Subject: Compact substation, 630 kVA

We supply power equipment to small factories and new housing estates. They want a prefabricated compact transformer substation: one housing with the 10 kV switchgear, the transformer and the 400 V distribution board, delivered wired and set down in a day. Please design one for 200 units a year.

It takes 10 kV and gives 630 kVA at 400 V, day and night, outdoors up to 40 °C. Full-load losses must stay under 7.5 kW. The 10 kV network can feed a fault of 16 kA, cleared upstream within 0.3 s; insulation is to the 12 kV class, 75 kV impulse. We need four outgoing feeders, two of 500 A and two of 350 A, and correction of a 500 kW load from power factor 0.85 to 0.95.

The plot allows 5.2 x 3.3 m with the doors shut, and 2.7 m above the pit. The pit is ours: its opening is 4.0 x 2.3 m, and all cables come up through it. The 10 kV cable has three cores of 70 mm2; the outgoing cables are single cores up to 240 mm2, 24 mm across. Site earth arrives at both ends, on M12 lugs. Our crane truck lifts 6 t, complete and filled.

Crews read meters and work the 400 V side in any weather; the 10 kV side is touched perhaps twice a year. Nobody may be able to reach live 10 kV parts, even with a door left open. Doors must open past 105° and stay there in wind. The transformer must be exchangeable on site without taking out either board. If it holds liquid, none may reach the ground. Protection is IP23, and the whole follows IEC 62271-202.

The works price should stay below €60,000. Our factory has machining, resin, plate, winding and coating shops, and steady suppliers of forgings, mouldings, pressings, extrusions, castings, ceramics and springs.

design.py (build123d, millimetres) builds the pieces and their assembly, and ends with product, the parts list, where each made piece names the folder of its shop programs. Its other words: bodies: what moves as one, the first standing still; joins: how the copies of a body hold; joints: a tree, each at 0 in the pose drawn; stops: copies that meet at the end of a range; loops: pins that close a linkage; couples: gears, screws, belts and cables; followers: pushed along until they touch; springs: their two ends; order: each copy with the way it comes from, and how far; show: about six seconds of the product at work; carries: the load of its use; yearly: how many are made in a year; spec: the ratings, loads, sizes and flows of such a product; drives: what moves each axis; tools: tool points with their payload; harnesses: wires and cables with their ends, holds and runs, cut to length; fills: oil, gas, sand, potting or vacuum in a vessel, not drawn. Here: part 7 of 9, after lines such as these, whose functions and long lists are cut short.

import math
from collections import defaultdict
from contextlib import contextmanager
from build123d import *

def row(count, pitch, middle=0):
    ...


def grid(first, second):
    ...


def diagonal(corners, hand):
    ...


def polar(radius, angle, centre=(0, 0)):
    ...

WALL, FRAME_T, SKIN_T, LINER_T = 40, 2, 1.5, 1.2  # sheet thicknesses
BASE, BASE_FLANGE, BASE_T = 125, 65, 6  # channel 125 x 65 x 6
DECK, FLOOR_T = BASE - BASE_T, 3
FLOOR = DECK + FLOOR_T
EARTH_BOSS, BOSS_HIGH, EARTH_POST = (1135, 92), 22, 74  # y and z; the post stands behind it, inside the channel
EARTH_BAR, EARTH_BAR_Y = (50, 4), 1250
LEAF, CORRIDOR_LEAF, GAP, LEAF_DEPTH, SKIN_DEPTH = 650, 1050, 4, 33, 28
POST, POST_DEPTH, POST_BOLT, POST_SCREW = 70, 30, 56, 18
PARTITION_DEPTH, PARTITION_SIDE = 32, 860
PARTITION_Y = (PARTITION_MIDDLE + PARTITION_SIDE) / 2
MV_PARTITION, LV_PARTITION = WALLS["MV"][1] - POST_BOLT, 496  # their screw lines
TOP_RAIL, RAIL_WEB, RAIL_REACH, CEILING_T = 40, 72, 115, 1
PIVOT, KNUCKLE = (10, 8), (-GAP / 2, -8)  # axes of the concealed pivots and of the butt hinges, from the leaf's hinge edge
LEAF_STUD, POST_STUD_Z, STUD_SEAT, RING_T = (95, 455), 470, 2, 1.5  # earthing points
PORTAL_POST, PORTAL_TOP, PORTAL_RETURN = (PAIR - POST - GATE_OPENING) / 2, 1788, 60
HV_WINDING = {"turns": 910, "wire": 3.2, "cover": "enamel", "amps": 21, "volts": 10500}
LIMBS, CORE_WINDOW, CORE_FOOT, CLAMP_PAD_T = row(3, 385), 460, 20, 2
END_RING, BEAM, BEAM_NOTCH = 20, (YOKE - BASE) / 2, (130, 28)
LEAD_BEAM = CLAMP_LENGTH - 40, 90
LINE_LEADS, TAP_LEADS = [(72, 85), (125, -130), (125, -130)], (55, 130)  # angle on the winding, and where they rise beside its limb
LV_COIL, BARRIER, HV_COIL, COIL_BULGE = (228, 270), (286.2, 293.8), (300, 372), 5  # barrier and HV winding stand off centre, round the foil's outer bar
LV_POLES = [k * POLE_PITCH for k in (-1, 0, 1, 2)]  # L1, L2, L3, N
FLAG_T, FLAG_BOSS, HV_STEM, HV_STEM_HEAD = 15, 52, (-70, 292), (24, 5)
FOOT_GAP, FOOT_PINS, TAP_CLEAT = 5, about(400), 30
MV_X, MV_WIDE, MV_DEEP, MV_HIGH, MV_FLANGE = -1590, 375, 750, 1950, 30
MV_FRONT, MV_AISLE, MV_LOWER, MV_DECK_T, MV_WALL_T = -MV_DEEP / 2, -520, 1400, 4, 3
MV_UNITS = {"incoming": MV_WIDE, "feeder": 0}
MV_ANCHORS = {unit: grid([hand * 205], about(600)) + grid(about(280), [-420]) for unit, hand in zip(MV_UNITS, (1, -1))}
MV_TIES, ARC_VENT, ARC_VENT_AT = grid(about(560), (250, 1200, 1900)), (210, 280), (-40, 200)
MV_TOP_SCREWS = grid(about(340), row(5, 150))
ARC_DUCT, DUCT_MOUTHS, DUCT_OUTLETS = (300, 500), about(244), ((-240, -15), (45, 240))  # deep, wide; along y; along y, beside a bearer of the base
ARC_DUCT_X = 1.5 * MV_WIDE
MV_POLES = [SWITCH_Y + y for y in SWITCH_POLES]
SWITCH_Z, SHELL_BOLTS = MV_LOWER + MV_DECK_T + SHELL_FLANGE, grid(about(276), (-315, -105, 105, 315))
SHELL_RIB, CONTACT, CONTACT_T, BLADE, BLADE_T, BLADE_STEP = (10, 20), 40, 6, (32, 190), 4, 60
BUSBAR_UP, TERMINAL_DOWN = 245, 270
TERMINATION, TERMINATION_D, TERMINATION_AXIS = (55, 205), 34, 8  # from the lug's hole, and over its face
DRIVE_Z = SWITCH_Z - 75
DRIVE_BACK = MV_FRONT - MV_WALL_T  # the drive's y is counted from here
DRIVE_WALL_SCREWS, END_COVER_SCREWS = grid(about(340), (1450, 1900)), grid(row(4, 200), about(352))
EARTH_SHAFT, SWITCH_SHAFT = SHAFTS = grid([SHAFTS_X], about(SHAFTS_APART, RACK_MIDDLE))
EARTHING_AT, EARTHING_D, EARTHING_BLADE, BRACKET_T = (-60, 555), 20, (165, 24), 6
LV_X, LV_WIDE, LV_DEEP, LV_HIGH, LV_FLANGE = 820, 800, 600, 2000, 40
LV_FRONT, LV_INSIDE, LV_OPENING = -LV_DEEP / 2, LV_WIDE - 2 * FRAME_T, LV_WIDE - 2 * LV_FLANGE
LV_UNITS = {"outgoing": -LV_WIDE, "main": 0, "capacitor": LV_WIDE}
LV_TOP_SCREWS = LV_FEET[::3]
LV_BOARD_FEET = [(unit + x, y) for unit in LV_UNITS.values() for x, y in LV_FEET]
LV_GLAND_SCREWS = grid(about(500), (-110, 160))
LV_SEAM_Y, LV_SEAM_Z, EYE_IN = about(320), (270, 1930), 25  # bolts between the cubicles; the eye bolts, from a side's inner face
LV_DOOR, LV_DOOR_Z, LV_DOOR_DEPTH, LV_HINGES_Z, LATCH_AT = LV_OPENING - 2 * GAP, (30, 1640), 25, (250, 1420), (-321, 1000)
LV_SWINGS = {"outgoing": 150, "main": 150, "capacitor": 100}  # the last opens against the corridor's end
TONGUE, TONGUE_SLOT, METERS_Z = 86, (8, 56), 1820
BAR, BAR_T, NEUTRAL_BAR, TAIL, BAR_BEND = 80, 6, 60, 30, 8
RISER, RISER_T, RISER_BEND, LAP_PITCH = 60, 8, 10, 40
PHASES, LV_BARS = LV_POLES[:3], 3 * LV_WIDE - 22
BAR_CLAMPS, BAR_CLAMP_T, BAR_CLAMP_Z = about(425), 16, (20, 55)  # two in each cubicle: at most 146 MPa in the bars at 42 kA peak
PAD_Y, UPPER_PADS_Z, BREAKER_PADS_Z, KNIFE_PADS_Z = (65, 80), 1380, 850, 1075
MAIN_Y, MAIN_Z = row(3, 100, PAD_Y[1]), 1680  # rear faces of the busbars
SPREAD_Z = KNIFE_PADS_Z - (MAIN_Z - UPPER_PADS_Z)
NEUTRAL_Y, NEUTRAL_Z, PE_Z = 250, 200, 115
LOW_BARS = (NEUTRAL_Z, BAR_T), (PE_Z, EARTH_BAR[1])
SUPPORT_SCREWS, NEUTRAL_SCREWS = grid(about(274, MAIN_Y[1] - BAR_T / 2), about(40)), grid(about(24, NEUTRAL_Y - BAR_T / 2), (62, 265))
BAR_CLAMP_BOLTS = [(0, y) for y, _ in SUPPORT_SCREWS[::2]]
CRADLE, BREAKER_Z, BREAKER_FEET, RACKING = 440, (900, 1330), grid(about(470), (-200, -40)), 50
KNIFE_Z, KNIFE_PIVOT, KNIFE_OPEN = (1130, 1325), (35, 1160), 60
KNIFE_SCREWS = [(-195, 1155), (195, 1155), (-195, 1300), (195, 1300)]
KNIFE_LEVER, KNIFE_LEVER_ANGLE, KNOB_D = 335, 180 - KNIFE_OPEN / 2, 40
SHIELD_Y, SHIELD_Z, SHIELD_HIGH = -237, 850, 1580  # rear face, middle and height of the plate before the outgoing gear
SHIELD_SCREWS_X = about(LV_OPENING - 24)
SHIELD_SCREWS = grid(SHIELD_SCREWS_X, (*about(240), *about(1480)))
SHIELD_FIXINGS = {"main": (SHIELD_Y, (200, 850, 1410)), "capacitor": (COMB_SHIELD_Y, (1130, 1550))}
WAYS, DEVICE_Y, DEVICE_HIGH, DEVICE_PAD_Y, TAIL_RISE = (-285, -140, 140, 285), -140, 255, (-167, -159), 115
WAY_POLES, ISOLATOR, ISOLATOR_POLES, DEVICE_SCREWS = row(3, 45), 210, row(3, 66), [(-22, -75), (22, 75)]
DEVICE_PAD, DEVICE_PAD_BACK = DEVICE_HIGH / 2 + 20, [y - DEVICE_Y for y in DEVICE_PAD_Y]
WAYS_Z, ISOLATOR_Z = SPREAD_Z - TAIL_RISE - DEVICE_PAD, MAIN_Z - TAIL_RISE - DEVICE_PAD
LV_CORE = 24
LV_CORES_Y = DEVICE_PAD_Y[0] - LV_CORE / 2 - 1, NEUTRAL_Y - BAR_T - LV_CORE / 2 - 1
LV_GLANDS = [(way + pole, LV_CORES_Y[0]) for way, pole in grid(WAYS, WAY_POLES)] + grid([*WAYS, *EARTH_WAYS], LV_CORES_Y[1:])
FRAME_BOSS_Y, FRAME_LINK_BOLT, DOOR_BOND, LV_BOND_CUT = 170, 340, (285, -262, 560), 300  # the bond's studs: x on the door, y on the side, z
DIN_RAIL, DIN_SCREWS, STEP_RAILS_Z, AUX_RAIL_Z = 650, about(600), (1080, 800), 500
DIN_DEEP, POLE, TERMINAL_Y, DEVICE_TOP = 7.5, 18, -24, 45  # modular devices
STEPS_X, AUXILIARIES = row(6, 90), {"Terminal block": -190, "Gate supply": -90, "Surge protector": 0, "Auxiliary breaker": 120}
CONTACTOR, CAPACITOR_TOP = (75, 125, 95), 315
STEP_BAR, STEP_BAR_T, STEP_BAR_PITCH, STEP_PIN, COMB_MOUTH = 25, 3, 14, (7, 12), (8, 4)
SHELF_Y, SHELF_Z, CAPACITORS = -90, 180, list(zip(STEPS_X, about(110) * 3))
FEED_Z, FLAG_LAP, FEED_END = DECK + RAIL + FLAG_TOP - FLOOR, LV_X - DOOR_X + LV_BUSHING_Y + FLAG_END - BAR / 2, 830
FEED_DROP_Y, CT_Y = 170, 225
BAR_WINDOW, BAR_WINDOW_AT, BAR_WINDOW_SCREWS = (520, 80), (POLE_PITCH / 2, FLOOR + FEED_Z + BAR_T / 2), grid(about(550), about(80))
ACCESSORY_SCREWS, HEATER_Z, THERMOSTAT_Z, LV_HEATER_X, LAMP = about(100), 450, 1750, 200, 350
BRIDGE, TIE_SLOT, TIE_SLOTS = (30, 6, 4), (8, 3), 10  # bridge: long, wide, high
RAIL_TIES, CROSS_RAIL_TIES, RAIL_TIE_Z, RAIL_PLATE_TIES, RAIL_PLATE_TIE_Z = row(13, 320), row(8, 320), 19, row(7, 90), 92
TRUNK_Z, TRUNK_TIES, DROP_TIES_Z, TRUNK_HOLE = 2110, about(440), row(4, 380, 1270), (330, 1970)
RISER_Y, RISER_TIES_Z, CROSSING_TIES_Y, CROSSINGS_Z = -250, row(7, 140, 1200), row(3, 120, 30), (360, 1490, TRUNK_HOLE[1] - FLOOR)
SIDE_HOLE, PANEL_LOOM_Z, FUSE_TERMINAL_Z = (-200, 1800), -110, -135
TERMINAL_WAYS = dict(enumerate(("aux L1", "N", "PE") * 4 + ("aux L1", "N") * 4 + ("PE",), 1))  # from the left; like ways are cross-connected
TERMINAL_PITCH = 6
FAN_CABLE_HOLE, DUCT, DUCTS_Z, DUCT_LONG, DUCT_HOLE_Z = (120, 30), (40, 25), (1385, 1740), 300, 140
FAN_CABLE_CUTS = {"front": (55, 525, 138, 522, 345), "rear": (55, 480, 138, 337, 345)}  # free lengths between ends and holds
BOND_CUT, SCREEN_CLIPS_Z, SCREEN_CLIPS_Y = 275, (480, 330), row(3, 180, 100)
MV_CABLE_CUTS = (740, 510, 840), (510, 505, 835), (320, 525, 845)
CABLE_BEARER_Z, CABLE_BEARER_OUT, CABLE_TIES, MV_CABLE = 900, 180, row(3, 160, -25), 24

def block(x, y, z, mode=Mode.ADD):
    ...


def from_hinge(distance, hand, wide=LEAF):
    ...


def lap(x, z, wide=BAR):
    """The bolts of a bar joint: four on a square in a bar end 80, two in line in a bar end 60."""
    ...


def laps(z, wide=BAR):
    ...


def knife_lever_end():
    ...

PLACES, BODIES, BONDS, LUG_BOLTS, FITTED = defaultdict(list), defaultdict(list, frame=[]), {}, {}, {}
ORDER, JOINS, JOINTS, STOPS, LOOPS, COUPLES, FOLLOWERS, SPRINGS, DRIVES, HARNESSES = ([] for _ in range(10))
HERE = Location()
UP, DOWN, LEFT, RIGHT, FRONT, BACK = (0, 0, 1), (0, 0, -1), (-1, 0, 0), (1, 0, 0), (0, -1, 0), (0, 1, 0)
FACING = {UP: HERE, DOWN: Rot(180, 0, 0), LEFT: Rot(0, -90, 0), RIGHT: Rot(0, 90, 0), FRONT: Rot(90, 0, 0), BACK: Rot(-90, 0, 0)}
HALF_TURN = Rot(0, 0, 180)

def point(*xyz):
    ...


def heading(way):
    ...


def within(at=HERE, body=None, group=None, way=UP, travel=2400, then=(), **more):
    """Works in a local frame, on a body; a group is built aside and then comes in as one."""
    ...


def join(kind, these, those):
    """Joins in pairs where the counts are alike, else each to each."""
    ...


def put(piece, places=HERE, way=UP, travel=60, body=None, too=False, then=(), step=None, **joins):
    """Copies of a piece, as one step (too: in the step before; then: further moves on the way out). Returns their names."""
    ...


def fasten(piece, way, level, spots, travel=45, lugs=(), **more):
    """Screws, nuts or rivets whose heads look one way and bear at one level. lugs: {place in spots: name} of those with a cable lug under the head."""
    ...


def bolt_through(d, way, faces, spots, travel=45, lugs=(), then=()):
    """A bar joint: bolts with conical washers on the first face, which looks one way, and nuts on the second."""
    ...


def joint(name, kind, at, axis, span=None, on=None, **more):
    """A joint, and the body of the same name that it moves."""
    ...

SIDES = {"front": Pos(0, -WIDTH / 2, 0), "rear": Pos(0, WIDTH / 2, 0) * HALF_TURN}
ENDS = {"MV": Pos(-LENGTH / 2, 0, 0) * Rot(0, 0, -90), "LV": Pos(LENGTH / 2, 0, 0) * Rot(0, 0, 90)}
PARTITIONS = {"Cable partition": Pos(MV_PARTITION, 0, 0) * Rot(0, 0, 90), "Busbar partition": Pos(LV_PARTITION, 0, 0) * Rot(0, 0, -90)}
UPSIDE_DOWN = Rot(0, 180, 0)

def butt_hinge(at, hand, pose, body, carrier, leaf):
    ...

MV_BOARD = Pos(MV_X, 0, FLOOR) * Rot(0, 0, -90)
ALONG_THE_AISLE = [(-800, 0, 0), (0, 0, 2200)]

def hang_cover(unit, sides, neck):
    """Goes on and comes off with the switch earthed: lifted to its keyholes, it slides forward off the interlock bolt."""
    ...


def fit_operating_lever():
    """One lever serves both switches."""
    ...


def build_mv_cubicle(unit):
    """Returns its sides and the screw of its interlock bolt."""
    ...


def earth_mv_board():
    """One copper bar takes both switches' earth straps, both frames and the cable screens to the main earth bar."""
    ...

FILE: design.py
def fit_arc_duct():
    with within(Pos(ARC_DUCT_X, 0, 0)):
        with within(group="arc duct", way=RIGHT, travel=5, then=[(0, 0, 2200)]):
            plate = put("Arc duct plate")
            put("Relief flap", [Pos(FRAME_T, y, SWITCH_Z + BUSBAR_UP) * FACING[LEFT] * Rot(0, 0, 90) for y in DUCT_MOUTHS], RIGHT, weld=plate)
            put("Arc duct", HERE, RIGHT, weld=plate)
        fasten("Bolt M8x16", RIGHT, FRAME_T, MV_TIES)
        for y, z in MV_TIES:
            fasten("Nut M8", LEFT, -FRAME_T, [(y, z)], 55, then=[(0, MV_AISLE - y, 0) if z < MV_LOWER else (0, 0, 300)])


def build_mv_board():
    with within(MV_BOARD):
        cubicles = {}
        for unit, x in MV_UNITS.items():
            with within(Pos(x, 0, 0)):
                with within(group=unit + " cubicle", way=FRONT, travel=4, then=[(0, 0, 5), (0, -49, 0), (0, 0, 2200)]):
                    cubicles[unit] = build_mv_cubicle(unit)
                fasten("Flange bolt M6x12", UP, FLOOR_T, MV_ANCHORS[unit][:2], 2200)
                fasten("Flange bolt M6x12", UP, FLOOR_T, MV_ANCHORS[unit][2:], then=ALONG_THE_AISLE)
        for y, z in MV_TIES:
            out = [(0, MV_AISLE - y, 0) if z < MV_LOWER else (0, 0, 300)]
            fasten("Bolt M8x16", RIGHT, MV_WIDE / 2 + FRAME_T, [(y, z)], 55, then=out)
            fasten("Nut M8", LEFT, MV_WIDE / 2 - FRAME_T, [(y, z)], 100, then=out)
        earth_mv_board()
        put("MV busbar", [Pos(MV_WIDE / 2, y - CONTACT_T / 2, SWITCH_Z + BUSBAR_UP) * Rot(0, 90, 0) for y in MV_POLES], RIGHT, 650, then=[(0, 0, 600)])
        for y in MV_POLES:
            bolt_through(10, FRONT, (y - 1.5 * CONTACT_T, y + CONTACT_T / 2), grid(MV_UNITS.values(), [SWITCH_Z + BUSBAR_UP]), then=[(0, 0, 500)])
        fit_arc_duct()
        for unit, x in MV_UNITS.items():
            with within(Pos(x, 0, 0)):
                hang_cover(unit, *cubicles[unit])
        with within(Pos(-(MV_WIDE + FRAME_T) / 2, 0, SWITCH_Z + BUSBAR_UP)):
            put("Busbar end cover", HERE, LEFT, then=[(0, 0, 700)])
            fasten("Sheet screw", LEFT, -FRAME_T / 2, END_COVER_SCREWS, then=[(0, 0, 700)])
        put("MV top plate", [Pos(x, 0, MV_HIGH - FRAME_T) for x in MV_UNITS.values()])
        fasten("Sheet screw", UP, MV_HIGH, [(unit + x, y) for unit in MV_UNITS.values() for x, y in MV_TOP_SCREWS])
        with within(Pos(MV_UNITS["feeder"] + SWITCH_SHAFT[0], DRIVE_BACK, DRIVE_Z + SWITCH_SHAFT[1])):
            fit_operating_lever()


LV_BOARD = Pos(LV_X, 0, FLOOR) * Rot(0, 0, 90)


def build_lv_cubicle(unit):
    """A welded frame of two sides and the members that carry the gear, with its panel."""
    sides = put("LV left end" if unit == "outgoing" else "LV left side", Pos(-LV_WIDE / 2, 0, 0))
    lying = Rot(-90, 0, 0)
    members = put("LV tie", [Pos(0, LV_FRONT + LV_DOOR_DEPTH, FRAME_T + 25), Pos(0, LV_DEEP / 2 - FRAME_T, LV_HIGH - 30) * HALF_TURN], RIGHT)
    plates = {"outgoing": [WAYS_Z], "main": [AUX_RAIL_Z], "capacitor": [ISOLATOR_Z, *STEP_RAILS_Z]}[unit]
    members += put("Device plate", [Pos(0, DEVICE_Y, z) for z in plates], too=True)
    if unit == "outgoing":
        members += put("Breaker bearer", [Pos(0, PAD_Y[1] + 30, z) for _, z in KNIFE_SCREWS[::2]], too=True)
        members += put("Breaker bearer", Pos(0, LV_CORES_Y[0] + LV_CORE / 2, 130), too=True)
    elif unit == "main":
        members += put("Breaker bearer", [Pos(0, y, BREAKER_Z[0]) * lying for _, y in BREAKER_FEET[:2]], too=True)
    else:
        members += put("Capacitor shelf", Pos(0, SHELF_Y, SHELF_Z) * lying, too=True)
    panel = put(unit.capitalize() + " panel", Pos(0, LV_FRONT - 3, METERS_Z), too=True)
    sides += put("LV right end" if unit == "capacitor" else "LV right side", Pos(LV_WIDE / 2, 0, 0), RIGHT)
    members += panel
    for side in sides:
        join("weld", [side], members)
    if unit == "outgoing":
        for side, turn, way in zip(sides, (UPSIDE_DOWN, HERE), (RIGHT, LEFT)):
            put("Shield rail", Pos(0, 0, SHIELD_Z) * turn, way, then=[(0, -200, 0)], weld=[side])
    else:
        y, heights = SHIELD_FIXINGS[unit]
        for side, turn, way in zip(sides, (UPSIDE_DOWN, HERE), (RIGHT, LEFT)):
            put("Shield bracket", [Pos(0, y, z) * turn for z in heights], way, then=[(0, -200, 0)], weld=[side])
    fasten("Earth boss", LEFT, LV_INSIDE / 2, [(FRAME_BOSS_Y, PE_Z)], weld=sides[1:])
    LUG_BOLTS[unit + " door"] = fasten("Earth stud", LEFT, LV_INSIDE / 2, [DOOR_BOND[1:]], weld=sides[1:])
    return sides, panel


def hang_lv_door(unit, sides):
    """It is hinged on the side away from the exit, so that whoever leaves pushes it shut. It goes in tongue first."""
    name, axis = unit + " door", (from_hinge(KNUCKLE[0], -1, LV_DOOR), KNUCKLE[1])
    with within(Pos(0, LV_FRONT, 0)):
        swing = {"at": point(-LV_WIDE / 2, 0, 0), "axis": heading(DOWN), "angle": 20}
        with within(body=name, group=name, way=(1, -0.5, 0), travel=60, then=[(0, -150, 0), (-60, 0, 0), (0, 0, 2200)], turn=swing):
            door = put("Breaker door" if unit == "main" else "LV door")
            LUG_BOLTS[name] += fasten("Earth stud", BACK, SKIN_T, [DOOR_BOND[::2]], weld=door)
            with within(Pos(LATCH_AT[0], 0, LATCH_AT[1])):
                housing = put("Latch housing", HERE, FRONT)
                knob = put("Latch knob", body=unit + " latch", too=True)
                put("Latch nut", Pos(0, SKIN_T, 0), BACK)
                put("Latch tongue", UPSIDE_DOWN, BACK, body=unit + " latch")
                fasten("Flange bolt M6x12", BACK, LV_DOOR_DEPTH + 4.5, [(0, 0)], body=unit + " latch")
        for z in LV_HINGES_Z:
            butt_hinge(Pos(*axis, z), -1, HERE, name, sides[1:], door)
        joint(name, "hinge", (*axis, LATCH_AT[1]), UP, (0, LV_SWINGS[unit]), after={unit + " latch": 90}, holds_by="hand")
        joint(unit + " latch", "hinge", (LATCH_AT[0], 0, LATCH_AT[1]), FRONT, (0, 90), on=name, holds_by=housing + knob)


def fit_meters(unit, panel):
    meters = {"outgoing": [], "main": ["Ammeter"] * 3 + ["Voltmeter"], "capacitor": ["Power factor controller"]}[unit]
    for piece, x in zip(meters, row(len(meters), 140)):
        put(piece, Pos(x, LV_FRONT - 3, METERS_Z), FRONT, 80, snap=panel)


def fit_rail(name, z, devices):
    with within(Pos(0, DEVICE_Y, z)):
        with within(group=name, way=FRONT, travel=300):
            rail = put("DIN rail")
            for piece, x in devices:
                put(piece, Pos(x, -DIN_DEEP, 0), RIGHT, DIN_RAIL, clamp=rail)
        fasten("Sheet screw", FRONT, -1, grid(DIN_SCREWS, [0]), 250)


def fit_tails(middles, poles, z):
    """Joins moulded cases at height z to the bars above them."""
    fasten("Sheet screw", FRONT, DEVICE_Y - 4, [(middle + x, z + dz) for middle in middles for x, dz in DEVICE_SCREWS], 250)
    for k, pole in enumerate(poles):
        xs = [middle + pole for middle in middles]
        for x in xs:
            with within(Pos(x, DEVICE_PAD_Y[1], z + DEVICE_PAD), group=f"tail {len(PLACES['Clinch nut M10']) + 1}", way=BACK, travel=500):
                bar = put(f"Tail L{k + 1}")
                fasten("Clinch nut M10", BACK, BAR_T, [(0, 0)], press=bar)
        fasten("Bar bolt M10", FRONT, DEVICE_PAD_Y[0], grid(xs, [z + DEVICE_PAD]), 200)


def fit_risers(z, turn):
    for k, x in enumerate(PHASES):
        facing = Pos(0, RISER_T, 0) * HALF_TURN if x > 0 else HERE
        put("Outer riser" if x else "Middle riser", Pos(x, PAD_Y[1], z) * turn * facing, BACK, 60, too=k > 0, then=[(0, 0, 70), (0, 340, 0)])
    fasten("Bar bolt M12", BACK, PAD_Y[1] + RISER_T, laps(z, RISER), 300)


def equip_outgoing():
    base = put("Knife switch base", HERE, FRONT, 450)
    blades = put("Knife switch blades", body="knife switch", too=True)
    fasten("Bolt M8x16", FRONT, PAD_Y[1] + 20, KNIFE_SCREWS, 450)
    joint("knife switch", "hinge", (0, *KNIFE_PIVOT), RIGHT, (0, KNIFE_OPEN), holds_by=base + blades, after={"outgoing latch": 90, "outgoing door": 100})
    for k, x in enumerate(WAYS):  # the outer two are set to 400 A
        name, pivot = f"way {k + 1}", (x, DEVICE_Y - 75, WAYS_Z)
        case = put("Way breaker", Pos(x, DEVICE_Y, WAYS_Z), FRONT, 200)
        toggle = put("Breaker toggle", Pos(*pivot), body=name, too=True)
        joint(name, "hinge", pivot, LEFT, (0, 40), holds_by=case + toggle)
    support_bars("Busbar support", SPREAD_Z, SUPPORT_SCREWS, (LEFT, RIGHT), (LEFT, RIGHT))
    fit_tails(WAYS, WAY_POLES, WAYS_Z)
    fit_risers(UPPER_PADS_Z, HERE)
    fit_risers(KNIFE_PADS_Z, UPSIDE_DOWN)
    for k, y in enumerate(MAIN_Y):
        put("Spreader bar", Pos(0, y, SPREAD_Z), RIGHT, 850, too=k > 0)
    bolt_risers(0, SPREAD_Z, [(100, 0, 0), (0, 0, -300)])
    over_bar = [(0, 0, 70)]
    bolt_tails(WAYS, WAY_POLES, SPREAD_Z, (over_bar + [(10, 0, 0)], over_bar + [(-75, 0, 0), (0, -150, 0), (75, 0, 0), (0, -400, 0)], over_bar))
    clamp_bars([0], SPREAD_Z)
    put("Outgoing shield", Pos(0, 0, SHIELD_Z), FRONT, 200)
    fasten("Sheet screw", FRONT, SHIELD_Y - FRAME_T, [(x, SHIELD_Z + z) for x, z in SHIELD_SCREWS], 120)
    put("Knife switch knob", knife_lever_end(), (0, *polar(1, KNIFE_LEVER_ANGLE)), body="knife switch")


def equip_main():
    cradle = put("Breaker cradle", HERE, BACK, 650)
    breaker = put("Main breaker", body="main breaker", too=True)
    fasten("Cap screw M8x16", UP, BREAKER_Z[0] + 5, BREAKER_FEET)
    joint("main breaker", "slide", (0, 0, BREAKER_Z[0]), FRONT, (0, RACKING), holds_by=cradle + breaker, after={"main latch": 90, "main door": 100})
    fit_risers(UPPER_PADS_Z, HERE)
    fit_rail("auxiliary rail", AUX_RAIL_Z, AUXILIARIES.items())


def equip_capacitor():
    with within(Pos(0, SHELF_Y, SHELF_Z)):
        fasten("Capacitor", UP, 0, CAPACITORS, 25, then=[(0, -450, 0)])
        fasten("Nut M12", DOWN, -FRAME_T, CAPACITORS)
    for piece, z in zip(("Step breaker", "Step contactor"), STEP_RAILS_Z):
        fit_rail(piece + " rail", z, grid([piece], STEPS_X))
    for k in (2, 1, 0):
        with within(Pos(0, DEVICE_PAD_Y[1], 0), group=f"comb L{k + 1}", way=UP, travel=15, then=[(0, -300, 0)]):
            bar = put(f"Step bar L{k + 1}", Pos(0, 0, STEP_RAILS_Z[0] + DEVICE_TOP))
            fasten("Clinch nut M10", BACK, STEP_BAR_T, [(ISOLATOR_POLES[k], ISOLATOR_Z - DEVICE_PAD)], press=bar)
    put("Fused isolator", Pos(0, DEVICE_Y, ISOLATOR_Z), FRONT, 200)
    fit_tails([0], ISOLATOR_POLES, ISOLATOR_Z)
    fasten("Bar bolt M10", FRONT, DEVICE_PAD_Y[0], grid(ISOLATOR_POLES, [ISOLATOR_Z - DEVICE_PAD]), 200)

def support_bars(piece, z, screws, ways, ends=()):
    """An insulating plate on the inner face of a cubicle's side, for each way that such a face looks; two where the bars end."""
    for way in ways:
        plates = 1 + (way in ends)
        for k in range(plates):
            put(piece, Pos(way[0] * (10 * k + 5 - LV_INSIDE / 2), 0, z), way, 60)
        fasten("Long sheet screw", way, way[0] * (10 * plates - LV_INSIDE / 2), [(y, z + dz) for y, dz in diagonal(screws, -way[0])], 60)


def clamp_bars(middles, z):
    places = [Pos(middle + x, 0, z) for middle in middles for x in BAR_CLAMPS]
    for turn, way in ((UPSIDE_DOWN, DOWN), (HERE, UP)):
        put("Busbar clamp", [at * turn for at in places], way, 25, then=[(0, 400, 0)])
    spots = [(at.position.X, y) for at in places for _, y in BAR_CLAMP_BOLTS]
    fasten("Bolt M8x120", UP, z + BAR_CLAMP_Z[1], spots, 125)
    fasten("Nut M8", DOWN, z - BAR_CLAMP_Z[1], spots, 20)


def bolt_risers(x, z, then=()):
    for phase, y in zip(PHASES, MAIN_Y):
        fasten("Bar bolt M12", BACK, y + RISER_T, lap(x + phase, z, RISER), 35, then=then)
        fasten("Nut M12", FRONT, y - BAR_T, lap(x + phase, z, RISER), 25)


def bolt_tails(middles, poles, z, ways_out=((), (), ())):
    for pole, y, then in zip(poles, MAIN_Y, ways_out):
        bolt_through(10, FRONT, (y - 2 * BAR_T, y), [(middle + pole, z) for middle in middles], 30, then=then)


def bolt_cubicles_together():
    """Four bolts at each seam; the board is lifted by four eye bolts over the upper ones."""
    for turn in (HERE, HALF_TURN):
        with within(turn * Pos(LV_INSIDE / 2, 0, 0)):
            put("Lifting bracket", [Pos(0, y, 0) for y in LV_SEAM_Y], LEFT, then=[(0, 0, 150)])
            for z, face in zip(LV_SEAM_Z, (0, -BRACKET_T)):
                fasten("Bar bolt M10", LEFT, face, grid(LV_SEAM_Y, [z]), 100)
            fasten("Nut M10", RIGHT, 2 * FRAME_T, grid(LV_SEAM_Y, LV_SEAM_Z))
            fasten("Eye bolt M12", UP, LV_HIGH, grid([-EYE_IN], LV_SEAM_Y))
            fasten("Nut M12", DOWN, LV_HIGH - FRAME_T - BRACKET_T, grid([-EYE_IN], LV_SEAM_Y), 25, then=[(-100, 0, 0)])


def line_up_cubicles():
    """The bars are threaded through the main cubicle; its neighbours slide on from the sides."""
    for unit, equip, way in (("main", equip_main, UP), ("outgoing", equip_outgoing, LEFT), ("capacitor", equip_capacitor, RIGHT)):
        with within(Pos(LV_UNITS[unit], 0, 0), group=unit + " cubicle", way=way, travel=900):
            FITTED[unit + " sides"], panel = build_lv_cubicle(unit)
            ways = {UP: (LEFT, RIGHT), LEFT: [RIGHT], RIGHT: [LEFT]}[way]
            support_bars("Busbar support", MAIN_Z, SUPPORT_SCREWS, ways, () if unit == "main" else ways)
            support_bars("Neutral support", 0, NEUTRAL_SCREWS, ways)
            equip()
            fit_meters(unit, panel)
        if unit == "main":
            bars = [("Main busbar", y, MAIN_Z) for y in MAIN_Y] + [("Neutral bar", NEUTRAL_Y, NEUTRAL_Z), ("PE bar", NEUTRAL_Y, PE_Z)]
            for k, (piece, y, z) in enumerate(bars):
                put(piece, Pos(0, y, z), RIGHT, 1700, too=k > 0)
    bolt_cubicles_together()
    for unit in ("outgoing", "main"):
        bolt_risers(LV_UNITS[unit], MAIN_Z)
    bolt_tails([LV_UNITS["capacitor"]], ISOLATOR_POLES, MAIN_Z)
    clamp_bars(LV_UNITS.values(), MAIN_Z)
    fasten("Cable grommet", RIGHT, LV_INSIDE / 2, [SIDE_HOLE], snap=["LV right side-1"])
    for x in LV_UNITS.values():
        with within(Pos(x, 0, PE_Z)):
            put("Frame link", HERE, FRONT, 150, then=[(-40, 0, 0)])
            fasten("Earth bolt", LEFT, LV_INSIDE / 2 - BOSS_HIGH - EARTH_BAR[1], [(FRAME_BOSS_Y, 0)])
            bolt_through(10, FRONT, (NEUTRAL_Y - 2 * EARTH_BAR[1], NEUTRAL_Y), [(FRAME_LINK_BOLT, 0)])
    for z, t in LOW_BARS:
        LUG_BOLTS["LV", z] = bolt_through(10, FRONT, (NEUTRAL_Y - t - RING_T, NEUTRAL_Y), [(0, z)])[0]


def build_lv_board():
    with within(LV_BOARD * Pos(LV_UNITS["outgoing"], 0, 0)):
        plate = put("LV gland plate")
        fasten("Entry grommet", UP, 0, LV_GLANDS, snap=plate)
        fasten("Flange bolt M6x12", UP, FLOOR_T, LV_GLAND_SCREWS)
    with within(PARTITIONS["Busbar partition"] * Pos(-BAR_WINDOW_AT[0], -PARTITION_DEPTH / 2, BAR_WINDOW_AT[1])):
        put("Bar bushing plate", HERE, FRONT)
        fasten("Long sheet screw", FRONT, -10, BAR_WINDOW_SCREWS)
    with within(LV_BOARD):
        for k, x in enumerate(PHASES):
            with within(Pos(x, 0, FEED_Z), group=f"feed L{k + 1}", way=FRONT, travel=850, then=[(0, 0, 1400)]):
                bar = put("Feed bar")
                put("Current transformer", Pos(0, CT_Y, BAR_T / 2), BACK, 950)
                fasten("Flange bolt M6x12", UP, BAR_T + 12, [(0, CT_Y + 34)])
                fasten("Clinch nut M12", BACK, PAD_Y[1] + BAR_T, lap(0, BREAKER_PADS_Z - FEED_Z), press=bar)
        put("Neutral feed bar", Pos(LV_POLES[3], 0, FEED_Z), FRONT, 850, then=[(0, 0, 2100)])
        put("Expansion link", [Pos(x, 0, FEED_Z) for x in LV_POLES])
        fasten("Bar bolt M12", UP, FEED_Z + BAR_T, [spot for x in LV_POLES for spot in lap(x, FLAG_LAP)])
        bolt_through(12, UP, (FEED_Z + 2 * BAR_T, FEED_Z), [spot for x in LV_POLES for spot in lap(x, FEED_END - BAR / 2)], then=[(600, 0, 0)])
        with within(group="LV board", way=FRONT, travel=400, then=[(0, 0, 2200)]):
            line_up_cubicles()
        fasten("Flange bolt M6x12", UP, FRAME_T, LV_BOARD_FEET)
        spots = laps(BREAKER_PADS_Z)
        fasten("Long bar bolt M12", FRONT, PAD_Y[0], spots[1::2], 40, then=[(0, 0, -60), (0, -450, 0)])
        for piece, taps in (("Auxiliary fuse", spots[::4]), ("Surge fuse", spots[2::4])):
            put(piece, [Pos(x, PAD_Y[0], z) * HALF_TURN for x, z in taps], FRONT, 450)
        fasten("Long bar bolt M12", FRONT, PAD_Y[0] - RING_T, spots[::2], 450)
        for z, t in LOW_BARS:
            fasten("Bar bolt M12", FRONT, NEUTRAL_Y - t, [(LV_POLES[3], z)])
            fasten("Nut M12", BACK, NEUTRAL_Y + BAR_T, [(LV_POLES[3], z)], 25, then=[(70, 0, 0), (0, 0, 200), (0, -60, 0)])
        fasten("Bar bolt M12", FRONT, NEUTRAL_Y - EARTH_BAR[1], [(EARTH_BAR_Y, PE_Z)])
        fasten("Nut M12", BACK, NEUTRAL_Y + EARTH_BAR[1], [(EARTH_BAR_Y, PE_Z)], 25, then=[(0, 0, 300)])
        put("LV top", Pos(0, 0, LV_HIGH))
        fasten("Sheet screw", UP, LV_HIGH + SKIN_T, [(unit + x, y) for unit in LV_UNITS.values() for x, y in LV_TOP_SCREWS])


def close_lv_board():
    """Once it is wired, from the corridor."""
    for unit, x in LV_UNITS.items():
        with within(LV_BOARD * Pos(x, 0, 0)):
            if unit in SHIELD_FIXINGS:
                y, heights = SHIELD_FIXINGS[unit]
                put("Main shield" if unit == "main" else "Comb shield", HERE, FRONT, 250, then=[(0, 0, 2200)])
                fasten("Sheet screw", FRONT, y - FRAME_T, grid(SHIELD_SCREWS_X, heights), 120)
            hang_lv_door(unit, FITTED[unit + " sides"])


def fit_accessories():
    """A lamp in each room, a heater by each board, and a thermostat for each fan."""
    web = PARTITION_DEPTH / 2
    for at, x in zip(PARTITIONS.values(), (-PARTITION_Y, LV_HEATER_X)):
        with within(at * Pos(x, SKIN_T - web, HEATER_Z)):
            put("Heater", HERE, BACK)
            fasten("Sheet screw", BACK, 2, grid(ACCESSORY_SCREWS, [0]))
    for at in ("Busbar partition", "Cable partition"):
        with within(PARTITIONS[at] * Pos(PARTITION_Y, -web, THERMOSTAT_Z) * HALF_TURN):
            put("Fan thermostat", HERE, BACK)
            fasten("Sheet screw", BACK, 2, grid(ACCESSORY_SCREWS, [0]))
    with within(ENDS["MV"]):
        put("Lamp", Pos(1.5 * (LEAF + GAP), WALL, THERMOSTAT_Z), BACK, magnet=["Plain leaf liner-2"])
    with within(PARTITIONS["Busbar partition"]):
        put("Lamp", Pos(-PARTITION_Y, -web, THERMOSTAT_Z) * HALF_TURN, FRONT, magnet=["Side partition-3"])
    with within(ENDS["LV"]):
        put("Lamp", Pos(-(LEAF + GAP) / 2, WALL, THERMOSTAT_Z), BACK, magnet=["Wide end panel liner-1"])


def on_copy(copy, *xyz):
    """A point of a piece, where that copy stands."""
    piece, number = copy.rsplit("-", 1)
    return point(*(PLACES[piece][int(number) - 1] * Pos(*xyz)).position)


def aimed(copy, at, **ways):
    return {"at": on_copy(copy, *at), **{key: [round(a - b, 4) for a, b in zip(on_copy(copy, *way), on_copy(copy, 0, 0, 0))] for key, way in ways.items()}}


def lay_fan_cables():
    """From the fan's terminal box in a loop across the hinge, up the duct and on to its thermostat."""
    for k, side in enumerate(SIDES, 1):
        fan, duct, thermostat, box_grommet, duct_grommet = f"Fan case-{k}", f"Cable duct-{k + 1}", f"Fan thermostat-{k}", f"Lead grommet-{2 * k - 1}", f"Lead grommet-{2 * k}"
        cuts = FAN_CABLE_CUTS[side]
        HARNESSES.append({
            "name": side.capitalize() + " fan cable", "after": thermostat,
            "ends": {"fan": {"on": fan, "by": "lead", **aimed(fan, (*FAN_CABLE_HOLE, 132), out=UP)},
                     "switch": {"on": thermostat, "by": "screw", "pitch": 5, **aimed(thermostat, (-15, 14, 35), out=UP, row=RIGHT)}},
            "holds": {"box": {"by": box_grommet, **aimed(box_grommet, (0, 0, 1), along=UP)},
                      "duct": {"by": duct_grommet, **aimed(duct_grommet, (0, 0, 1), along=UP)},
                      "trough": {"by": "glue", "on": duct, **aimed(duct, (DUCT[0] / 2 - 4.5, 0, DUCT_LONG - 40), along=UP)},
                      "wall": {"by": "glue", "on": f"Side partition-{6 - 2 * k}", **aimed(thermostat, (-150, 4, 300), along=RIGHT)}},
            "runs": [["fan", cuts[0], "box", cuts[1], on_copy(fan, 190, 45, 225), on_copy(fan, 250, 60, 110), "duct", cuts[2], "trough",
                      cuts[3], on_copy(duct, 14, 0, DUCT_LONG + 10), "wall", cuts[4], "switch"]],
            "cables": [{"kind": "3x0.75 white cable", "d": 5.7, "from": "fan", "to": "switch",
                        "cores": [[side + " fan L", "1", "1", "brown", 0.3], ["N", "2", "2", "blue", 0.3], ["PE", "3", "3", "green-yellow", 0]]}]})


class Harness:
    """Ends and holds are given in the coordinates of the copy that carries them; each gives back its name, for run()."""

    def __init__(self, name, after=None, cover=None, to_ends=False):
        self.ends, self.holds, self.runs, self.wires, self.cables, self.cover, self.to_ends = {}, {}, [], [], [], cover, to_ends
        HARNESSES.append({"name": name, **({"after": after} if after else {}), "ends": self.ends, "holds": self.holds, "runs": self.runs, "wires": self.wires, "cables": self.cables})

    def terminals(self, name, copy, at, out, pitch=6, by="ferrule", row=RIGHT):
        self.ends[name] = {"on": copy, "by": by, "pitch": pitch, **aimed(copy, at, out=out, row=row)}
        return name

    def ways(self, first, last, out):
        """Ways of the terminal block, from above or below; each pin has its way's number."""
        block, xs = "Terminal block-1", dict(zip(TERMINAL_WAYS, row(len(TERMINAL_WAYS), TERMINAL_PITCH)))
        self.terminals("block", block, ((xs[first] + xs[last]) / 2, -12, 30 * out[2]), out, TERMINAL_PITCH)
        self.ends["block"]["pins"] = {str(way): on_copy(block, xs[way], -12, 30 * out[2]) for way in range(first, last + 1)}
        return "block"

    def ring(self, name, screw, d, out, seat=-RING_T):
        """Under the head of a screw; out is in the product's frame."""
        self.ends[name] = {"on": screw, "by": f"ring M{d}", "out": list(out), **aimed(screw, (0, 0, seat), row=UP)}
        return name

    def tie(self, copy, at, along=RIGHT, glued=False):
        hold = {**({"by": "glue", "on": copy} if glued else {"tie": copy}), **aimed(copy, at, along=along)}
        name = next((name for name in self.holds if self.holds[name] == hold), f"t{len(self.holds) + 1}")
        self.holds[name] = hold
        return name

    def run(self, first, *stations):
        """Leads the bundle through ends, holds and points in turn; each free length is that of a smooth curve."""
        points = []
        for station in stations:
            if not isinstance(station, str):
                points.append(list(station))
                continue
            here, there = ({**self.ends, **self.holds}[name] for name in (first, station))
            (start, leaving), (end, coming) = self.mouth(here, [*points, there["at"]][0]), self.mouth(there, [here["at"], *points][-1])
            length = math.ceil(Edge.make_spline([start, *map(Vector, points), end], [leaving, -coming]).length)
            self.runs.append({"via": [first, length, *points, station], **({"cover": self.cover} if self.to_ends or self.cover and "out" not in {**here, **there} else {})})
            first, points = station, []

    @staticmethod
    def mouth(station, toward):
        """Where the free length starts, and which way."""
        at, way = Vector(station["at"]), Vector(station.get("out") or station["along"])
        if "out" in station:
            return at + way * {"ring": 11, "ferrule": 5}.get(station["by"].split()[0], 2), way
        return at, way * math.copysign(1, way.dot(Vector(toward) - at))

    def wire(self, net, start, end, size, amps):
        self.wires.append([net, start, end, size, amps])

    def cable(self, start, pins, end, nets, mm2, amps, end_pins=(1, 2, 3)):
        cores = [[net, str(a), str(b), colour, amps * (net != "PE")] for net, a, b, colour in zip(nets, pins, end_pins, ("brown", "blue", "green-yellow"))]
        self.cables.append({"kind": f"{len(nets)}x{mm2} black cable", "from": start, "to": end, "cores": cores})


PHASE_COLOURS = {"L1": "brown", "L2": "black", "L3": "grey"}


def side_ties(harness, side, spots, along, bundle):
    """On the bridges of a cubicle's side."""
    return [harness.tie(side, ((FRAME_T + BRIDGE[2] + bundle / 2) * (1 if "left" in side else -1), y, z), along) for y, z in spots]


def lay_auxiliary_supply():
    """Fused on the bars ahead of the main breaker, so that lamps, heaters and fans work with it open. The surge protector has fuses of its own."""
    for k, (phase, colour) in enumerate(PHASE_COLOURS.items()):
        for kind, device, size, over, amps in (("Surge", "Surge protector-1", f"25 mm2 {colour} flex", 128, 0.1), ("Auxiliary", "Auxiliary breaker-1", f"6 mm2 {colour}", 145, 2)):
            h, x = Harness(f"{kind} feed {phase}", "LV top-1"), (k - 1) * POLE
            h.run(h.terminals("fuse", f"{kind} fuse-{k + 1}", (0, 0, FUSE_TERMINAL_Z), DOWN), on_copy(device, 1.5 * x, 25, over),
                  h.terminals("device", device, (x, TERMINAL_Y, DEVICE_TOP), UP))
            h.wire(f"{kind.lower()} feed {phase}", "fuse.1", "device.1", size, amps)
    for net, z, x, size in (("N", NEUTRAL_Z, -POLE / 2, "10 mm2 blue"), ("PE", PE_Z, POLE, "16 mm2 green-yellow")):
        h = Harness("Auxiliary feed " + net, LUG_BOLTS["LV", z])
        h.run(h.ring("bar", LUG_BOLTS["LV", z], 10, BACK if x > 0 else FRONT), on_copy("Surge protector-1", 2 * x, 10, -150),
              h.terminals("protector", "Surge protector-1", (x, -14, -DEVICE_TOP), DOWN))
        h.wire(net, "bar.1", "protector.1", size, 2 * (net == "N"))


def lay_metering():
    """Under the auxiliary rail, up the main cubicle's right side, and on to meters and controller."""
    h, side, under = Harness("Metering", "LV top-1", "spiral"), "LV right side-1", (0, 45, -46)
    rail = [h.tie("Device plate-1", (x, -5, -RAIL_PLATE_TIE_Z)) for x in RAIL_PLATE_TIES[2:]]
    riser = side_ties(h, side, grid([RISER_Y], RISER_TIES_Z[:-1]), UP, 9) + side_ties(h, side, [(RISER_Y, RISER_TIES_Z[-1])], UP, 15)
    crossing = side_ties(h, side, grid(CROSSING_TIES_Y[::-1], [CROSSINGS_Z[1]]), BACK, 13)
    panel = [h.tie("Main panel-1", (x + 70, SKIN_T + 7, PANEL_LOOM_Z), glued=True) for x in row(4, 140)]
    h.run(h.ways(11, 14, DOWN), *rail, *riser, *panel[::-1])
    h.run(rail[0], h.terminals("protector", "Surge protector-1", (-POLE, -34, -DEVICE_TOP), DOWN))
    h.run(rail[3], h.terminals("breaker", "Auxiliary breaker-1", (0, TERMINAL_Y, -DEVICE_TOP), DOWN, POLE))
    h.run(panel[3], h.terminals("voltmeter", "Voltmeter-1", under, DOWN, 12))
    h.run(riser[-1], *[on_copy(side, x, *SIDE_HOLE) for x in (-25, 30)], *[h.tie("Capacitor panel-1", (x, SKIN_T + 6, PANEL_LOOM_Z), glued=True) for x in (-240, -90)],
          h.terminals("controller", "Power factor controller-1", (-22, 45, -46), DOWN, 5))
    h.run(*crossing, riser[-1])
    for k, phase in enumerate(PHASE_COLOURS, 1):
        h.run(h.terminals(f"ct{k}", f"Current transformer-{k}", (0, 0, 50), UP, 12), crossing[0])
        h.run(panel[k - 1], h.terminals(f"ammeter{k}", f"Ammeter-{k}", under, DOWN, 12))
        h.wire(phase + " S1", f"ct{k}.1", f"ammeter{k}.1", "2.5 mm2 red", 5)
        h.wire(phase + " S2", f"ct{k}.2", "controller.6" if k == 1 else f"ammeter{k}.2", "2.5 mm2 black", 5)
        h.wire("aux " + phase, f"breaker.{k}", f"controller.{k}", "1.5 mm2 " + PHASE_COLOURS[phase], 0.2)
        h.wire("aux " + phase, f"breaker.{k}", "block.13" if k == 1 else f"voltmeter.{k - 1}", "1.5 mm2 " + PHASE_COLOURS[phase], 1.7 if k == 1 else 0.1)
    h.wire("L1 loop", "ammeter1.2", "controller.5", "2.5 mm2 red", 5)
    h.wire("N", "protector.1", "block.11", "1.5 mm2 blue", 1.9)
    h.wire("PE", "protector.2", "block.12", "2.5 mm2 green-yellow", 0)
    h.wire("N", "block.14", "controller.4", "1.5 mm2 blue", 0.2)
    h = Harness("Gate supply neutral", "LV top-1")
    h.run(h.ways(20, 20, DOWN), on_copy("Gate supply-1", -28, -28, -72), h.terminals("supply", "Gate supply-1", (0, -30, -DEVICE_TOP), DOWN))
    h.wire("N", "block.20", "supply.1", "1.5 mm2 blue", 0.1)
    h = Harness("Gate supply line", "LV top-1")  # ahead of the auxiliary breaker
    h.run(h.terminals("fuse", "Auxiliary fuse-1", (8, 8, FUSE_TERMINAL_Z), DOWN), on_copy("Gate supply-1", 0, 25, 128), h.terminals("supply", "Gate supply-1", (20, -12, DEVICE_TOP), UP))
    h.wire("gate L1", "fuse.1", "supply.1", "2.5 mm2 brown", 0.1)


def lay_capacitor_steps():
    """43 A a step from breaker to contactor to capacitor; the controller switches the coils."""
    top = CONTACTOR[1] / 2
    coils = Harness("Contactor coils", "LV top-1", "spiral")
    rail = [coils.tie("Device plate-5", (x, -6, RAIL_PLATE_TIE_Z)) for x in RAIL_PLATE_TIES[1:]]
    coils.run(coils.terminals("controller", "Power factor controller-1", (22, 45, -46), DOWN, 5),
              *[coils.tie("Capacitor panel-1", (x, SKIN_T + 6, PANEL_LOOM_Z), glued=True) for x in row(3, 115, 205)],
              *side_ties(coils, "LV right end-1", grid([RISER_Y], RISER_TIES_Z[:1:-1]), UP, 11), *rail[::-1])
    for k in range(1, len(STEPS_X) + 1):
        contactor = f"Step contactor-{k}"
        coils.run(rail[k - 1], coils.terminals(f"coil{k}", contactor, (0, -14, top), UP, 8))
        coils.wire(f"step {k}", f"controller.{k}", f"coil{k}.1", "1 mm2 red", 0.03)
        coils.wire("N", f"coil{k + 1}.2" if k < len(STEPS_X) else "controller.7", f"coil{k}.2", "1 mm2 blue", 0.2)
        links = {"feed": ((f"Step breaker-{k}", (0, TERMINAL_Y, -DEVICE_TOP)), (contactor, (0, -60, top))),
                 "leads": ((contactor, (0, -60, -top)), (f"Capacitor-{k}", (0, 0, CAPACITOR_TOP)))}
        for name, (upper, lower) in links.items():
            h = Harness(f"Step {k} {name}", "LV top-1")
            h.run(h.terminals("upper", *upper, DOWN, POLE), h.terminals("lower", *lower, UP, POLE))
            for pin, (phase, colour) in enumerate(PHASE_COLOURS.items(), 1):
                h.wire(f"step {k} {name} {phase}", f"upper.{pin}", f"lower.{pin}", "16 mm2 " + colour, 43)


def lay_room_cables():
    """From the terminal block up the main cubicle, through the partition, and along both top rails to every room."""
    h, side, web = Harness("Room cables", "Cross top rail-4", "ties"), "LV left side-1", -PARTITION_DEPTH / 2
    switch_lead = (0, 35, 0), BACK, 3, "lead"

    def rail_ties(rail, xs, bundle):
        return [h.tie(rail, (x, RAIL_WEB + bundle / 2, RAIL_TIE_Z)) for x in xs]

    def wall_ties(partition, xs, bundle):
        return [h.tie(partition, (x, web - bundle / 2, TRUNK_Z)) for x in xs]

    riser = side_ties(h, side, grid([RISER_Y], RISER_TIES_Z[::2]), UP, 21)
    h.holds["wall"] = {"by": "Cable grommet-4", **aimed("Cable grommet-4", (0, 0, 6), along=UP)}
    h.run(h.ways(4, 18, UP), h.tie("Device plate-1", (RAIL_PLATE_TIES[0], -11, RAIL_PLATE_TIE_Z)), *riser,
          *side_ties(h, side, grid(CROSSING_TIES_Y, [CROSSINGS_Z[2]]), BACK, 21), "wall")
    h.run(h.terminals("supply", "Gate supply-1", (0, TERMINAL_Y, DEVICE_TOP), UP), riser[0])
    to_front, to_rear = wall_ties("Side partition-4", TRUNK_TIES, 18), wall_ties("Busbar partition-1", (0, -TRUNK_HOLE[0]), 15) + wall_ties("Side partition-3", TRUNK_TIES[::-1], 15)
    front = rail_ties("Side top rail-1", RAIL_TIES[7:2:-1], 15)
    rear = rail_ties("Side top rail-2", RAIL_TIES[5:7], 13) + rail_ties("Side top rail-2", RAIL_TIES[7:10], 7)
    mv = rail_ties("Side top rail-1", RAIL_TIES[2::-1], 6) + rail_ties("Cross top rail-1", CROSS_RAIL_TIES[-1:], 7)
    lv = [h.tie("LV top-1", (30 - 1.5 * LV_WIDE, y, SKIN_T + 5), BACK, glued=True) for y in (150, -150)]
    lv += rail_ties("Side top rail-1", RAIL_TIES[10:], 10) + rail_ties("Cross top rail-2", CROSS_RAIL_TIES[:3], 10)
    lamps = [h.terminals(f"lamp{k}", f"Lamp-{k}", (8 * (k == 1), 8, LAMP / 2), UP, 5) for k in (1, 2, 3)]
    fans = [h.terminals(f"thermostat{k}", f"Fan thermostat-{k}", (15, 24, 35), UP, 5) for k in (1, 2)]
    switches = [h.terminals(f"switch{k}", f"Door switch-{k}", *switch_lead) for k in (2, 3, 4)]
    h.run("wall", on_copy("Busbar partition-1", TRUNK_HOLE[0] + 90, web - 80, TRUNK_HOLE[1] + 40), *to_front, *front, *mv, lamps[0])
    h.run("wall", on_copy("Busbar partition-1", TRUNK_HOLE[0] - 90, web - 80, TRUNK_HOLE[1] + 40), *to_rear, *rear, *wall_ties("Side partition-2", TRUNK_TIES[1:], 7), fans[1])
    h.run(to_front[1], *[on_copy("Side top rail-1", LV_PARTITION + x, y, z) for x, y, z in ((-55, 140, -10), (0, 88, RAIL_TIE_Z))], *lv, lamps[2])
    h.run(front[-1], *[on_copy("Side top rail-1", MV_PARTITION + x, y, z) for x, y, z in ((0, 95, RAIL_TIE_Z), (-65, 140, -40))],
          *[h.tie("Side partition-1", (TRUNK_TIES[0], web + SKIN_T + 3.5, z), UP) for z in DROP_TIES_Z[::-1]], h.terminals("heater", "Heater-1", (-35, 14, 50), LEFT, row=UP))
    for hold, end in ((to_front[0], fans[0]), (to_rear[2], lamps[1]), *zip((lv[4], front[3], rear[1]), switches)):
        h.run(hold, end)
    for k, hold in enumerate((front[-1], rear[0]), 1):
        h.run(hold, h.tie(f"Door post-{2 * k - 1}", (POST / 2 + 3, POST_BOLT + 5, 820), UP, glued=True),
              *[h.tie(f"Portal lintel-{k}", (x, 30, PORTAL_TOP + 3), glued=True) for x in (-480, -360)],
              on_copy(f"Gate magnet-{k}", -200, 20, 80), h.terminals(f"magnet{k}", f"Gate magnet-{k}", (-85, 14, 0), LEFT, 3, "lead", UP))
        h.cable("supply", (2 * k - 1, 2 * k), f"magnet{k}", ("+12V", "0V"), 0.75, 0.35)
    loads = [(end, 3, 1, 0.45) for end in (*fans, "heater")] + [(end, 2, 0.75, 0.05) for end in lamps]
    pins = iter(range(4, 19))
    for end, cores, mm2, amps in loads:
        ways = [next(pins) for _ in range(cores)]
        h.cable("block", ways, end, [TERMINAL_WAYS[way] for way in ways], mm2, amps)
    for switch, lamp in zip(switches, (2, 1, 1)):
        h.cable(switch, (1, 2), lamps[lamp], ("aux L1", lamps[lamp]), 0.75, 0.05, (3, 4))
    h = Harness("MV door switch cable", "Cross top rail-4")
    h.run(h.terminals("switch", "Door switch-1", *switch_lead), *rail_ties("Cross top rail-1", CROSS_RAIL_TIES[3:-1], 7), h.terminals("lamp", "Lamp-1", (-10, 8, LAMP / 2), UP, 5))
    h.cable("switch", (1, 2), "lamp", ("aux L1", "lamp1"), 0.75, 0.05)
    h = Harness("LV heater cable", "LV top-1")
    h.run(h.ways(7, 9, DOWN), h.tie("Device plate-1", (RAIL_PLATE_TIES[0], -4, -RAIL_PLATE_TIE_Z)),
          *side_ties(h, side, grid(CROSSING_TIES_Y[1:], CROSSINGS_Z[:1]), BACK, 7),
          h.terminals("heater", "Heater-2", (35, 14, 50), RIGHT, row=UP))
    h.cable("block", (7, 8, 9), "heater", ("aux L1", "N", "PE"), 1, 0.45)


def lay_door_bonds():
    """A fine-stranded earth lead hangs in a loop across each leaf's hinge."""
    for leaf, studs in BONDS.items():
        h = Harness(leaf + " bond", "@" + leaf)
        ends = [h.ring(name, stud, 6, DOWN, STUD_SEAT) for name, stud in zip(("post", "leaf"), studs)]
        middle = sum((Vector(on_copy(stud, 0, 0, 50 if leaf.startswith("front") else 20)) for stud in studs), Vector()) / 2
        h.runs.append([ends[0], BOND_CUT, list(middle - Vector(0, 0, 100)), ends[1]])
        h.wire("PE", "post.1", "leaf.1", "6 mm2 green-yellow flex", 0)
    for unit, x in LV_UNITS.items():
        h = Harness(unit + " door bond", f"@{unit} door")
        ends = [h.ring(name, stud, 6, DOWN, STUD_SEAT) for name, stud in zip(("side", "door"), LUG_BOLTS[unit + " door"])]
        h.runs.append([ends[0], LV_BOND_CUT, list((LV_BOARD * Pos(x + LV_DOOR / 2 - 16, DOOR_BOND[1], DOOR_BOND[2] - 130)).position), ends[1]])
        h.wire("PE", "side.1", "door.1", "6 mm2 green-yellow flex", 0)


def lay_roof_bond():
    h = Harness("Roof bond", "@roof")
    h.run(h.ring("wall", LUG_BOLTS["wall"], 6, UP, STUD_SEAT), h.ring("roof", LUG_BOLTS["roof"], 6, BACK, STUD_SEAT))
    h.wire("PE", "wall.1", "roof.1", "6 mm2 green-yellow flex", 0)


def lay_hv_leads():
    """The delta, its three lines, and six taps from each winding; all are brazed and taped before the active part is dried."""
    def on_coil(name, k, angle, z, out, pitch=6):
        x, y = polar(1, angle)
        return h.terminals(name, f"HV winding-{k % 3 + 1}", (*polar(HV_COIL[1] / 2, angle), z), Vector(x, y, out).normalized(), pitch, "solder", (y, -x, 0))

    def taped(copy, xs, y, z):
        return [h.tie(copy, (x, y, z), glued=True) for x in xs]

    def rising(name, k, way, z, bundle):
        x, y = LIMBS[k] + way[1], LEAD_BEAM[1] + bundle / 2
        return on_coil(name, k, way[0], z, 2, 7), h.tie("Lead beam-2", (x, y, BEAM - 8), UP, glued=True), on_copy("Lead beam-2", x, y, BEAM + BASE)

    for k, phase in enumerate(PHASE_COLOURS):
        h = Harness(f"HV line {phase}", "@tank cover", "sleeve", to_ends=True)
        h.run(*rising("start", k, LINE_LEADS[k], 150, 8), on_copy(f"HV stem-{k + 1}", -60 * (k == 1), 55, -118),
              h.terminals("stem", f"HV stem-{k + 1}", (0, 0, HV_STEM[0] - HV_STEM_HEAD[1]), DOWN, by="solder"))
        h.wire("MV " + phase, "start.1", "stem.1", "16 mm2 brown", 36.4)
        h = Harness(f"HV delta {phase}", "@tank cover", "sleeve", to_ends=True)
        back = [on_copy("Lead beam-1", -215, LEAD_BEAM[1] + 8, 0), *taped("Lead beam-1", row(4, 140, 60), LEAD_BEAM[1] + 4, BEAM - 8)] if k == 0 else []
        h.run(on_coil("finish", k - 1, 120 if back else 45, -170, -1 if back else 1), *back, on_coil("start", k, 110 if back else 135, 140, -1))
        h.wire("MV " + phase, "finish.1", "start.1", "10 mm2 brown", HV_WINDING["amps"])
        h, angle = Harness(f"HV taps {phase}", "@tank cover", "tape", to_ends=True), 130 - 45 * k
        h.run(*rising("winding", k, TAP_LEADS, 20, 16), *taped("Tap cleat-1", (row(4, 150, 75), [250], [])[k], 12 + 26 * k, TAP_CLEAT + 8),
              h.terminals("selector", "Tap selector-1", (*polar(50, angle), -80), (*polar(1, angle), 0), 10, row=UP))
        for tap in range(1, 7):
            h.wire(f"{phase} tap {tap}", f"winding.{tap}", f"selector.{tap}", "6 mm2 brown", HV_WINDING["amps"] * (tap in (3, 4)))


def lay_mv_cables():
    """Three flexible screened cores, which bend to five diameters, from the fuses to the bushings. They are threaded, then screwed into the terminations' lugs."""
    for k, phase in enumerate(PHASE_COLOURS, 1):
        h, fuse, grommet = Harness("MV cable " + phase, "@feeder cubicle"), FITTED["fuse end", MV_POLES[k - 1]][0], f"Cable grommet-{k}"
        ends = [h.terminals(name, copy, (0, TERMINATION[1], TERMINATION_AXIS), BACK, by="screw") for name, copy in (("fuse", fuse), ("bushing", FITTED["bushing ends"][k - 1]))]
        h.holds["wall"] = {"by": grommet, **aimed(grommet, (0, 0, 6), along=UP)}
        bearer = h.tie("Cable bearer-1", (CABLE_TIES[k - 1], -CABLE_BEARER_OUT - 4.5 - MV_CABLE / 2, 0), UP)
        cuts = MV_CABLE_CUTS[k - 1]
        h.runs.append([ends[0], cuts[0], "wall", cuts[1], bearer, cuts[2], ends[1]])
        h.cables.append({"kind": "1x35 screened flexible EPR cable 12 kV", "d": MV_CABLE, "from": ends[0], "to": ends[1], "cores": [["MV " + phase, "1", "1", "black", 36.4]]})


def lay_mv_screens():
    """From each termination along the cubicle's side to the earth bar."""
    for k, (phase, y, bolt) in enumerate(zip(PHASE_COLOURS, MV_POLES, LUG_BOLTS["screens"])):
        h, side, x = Harness("MV screen " + phase, bolt), "MV lower side-3", MV_WIDE / 2 - FRAME_T - 4.5
        tail = h.terminals("screen", FITTED["fuse end", y][0], (TERMINATION_D / 2, TERMINATION[1] - 5, TERMINATION_AXIS), (0.8, 0.6, 0), by="lead")
        h.run(tail, *[h.tie(side, (x, y - 20, z), UP, glued=True) for z in SCREEN_CLIPS_Z],
              *[h.tie(side, (x, clip, 170 + 15 * k), BACK, glued=True) for clip in SCREEN_CLIPS_Y[k:]], h.ring("bar", bolt, 10, UP))
        h.wire("PE", "screen.1", "bar.1", "16 mm2 green-yellow flex", 0)
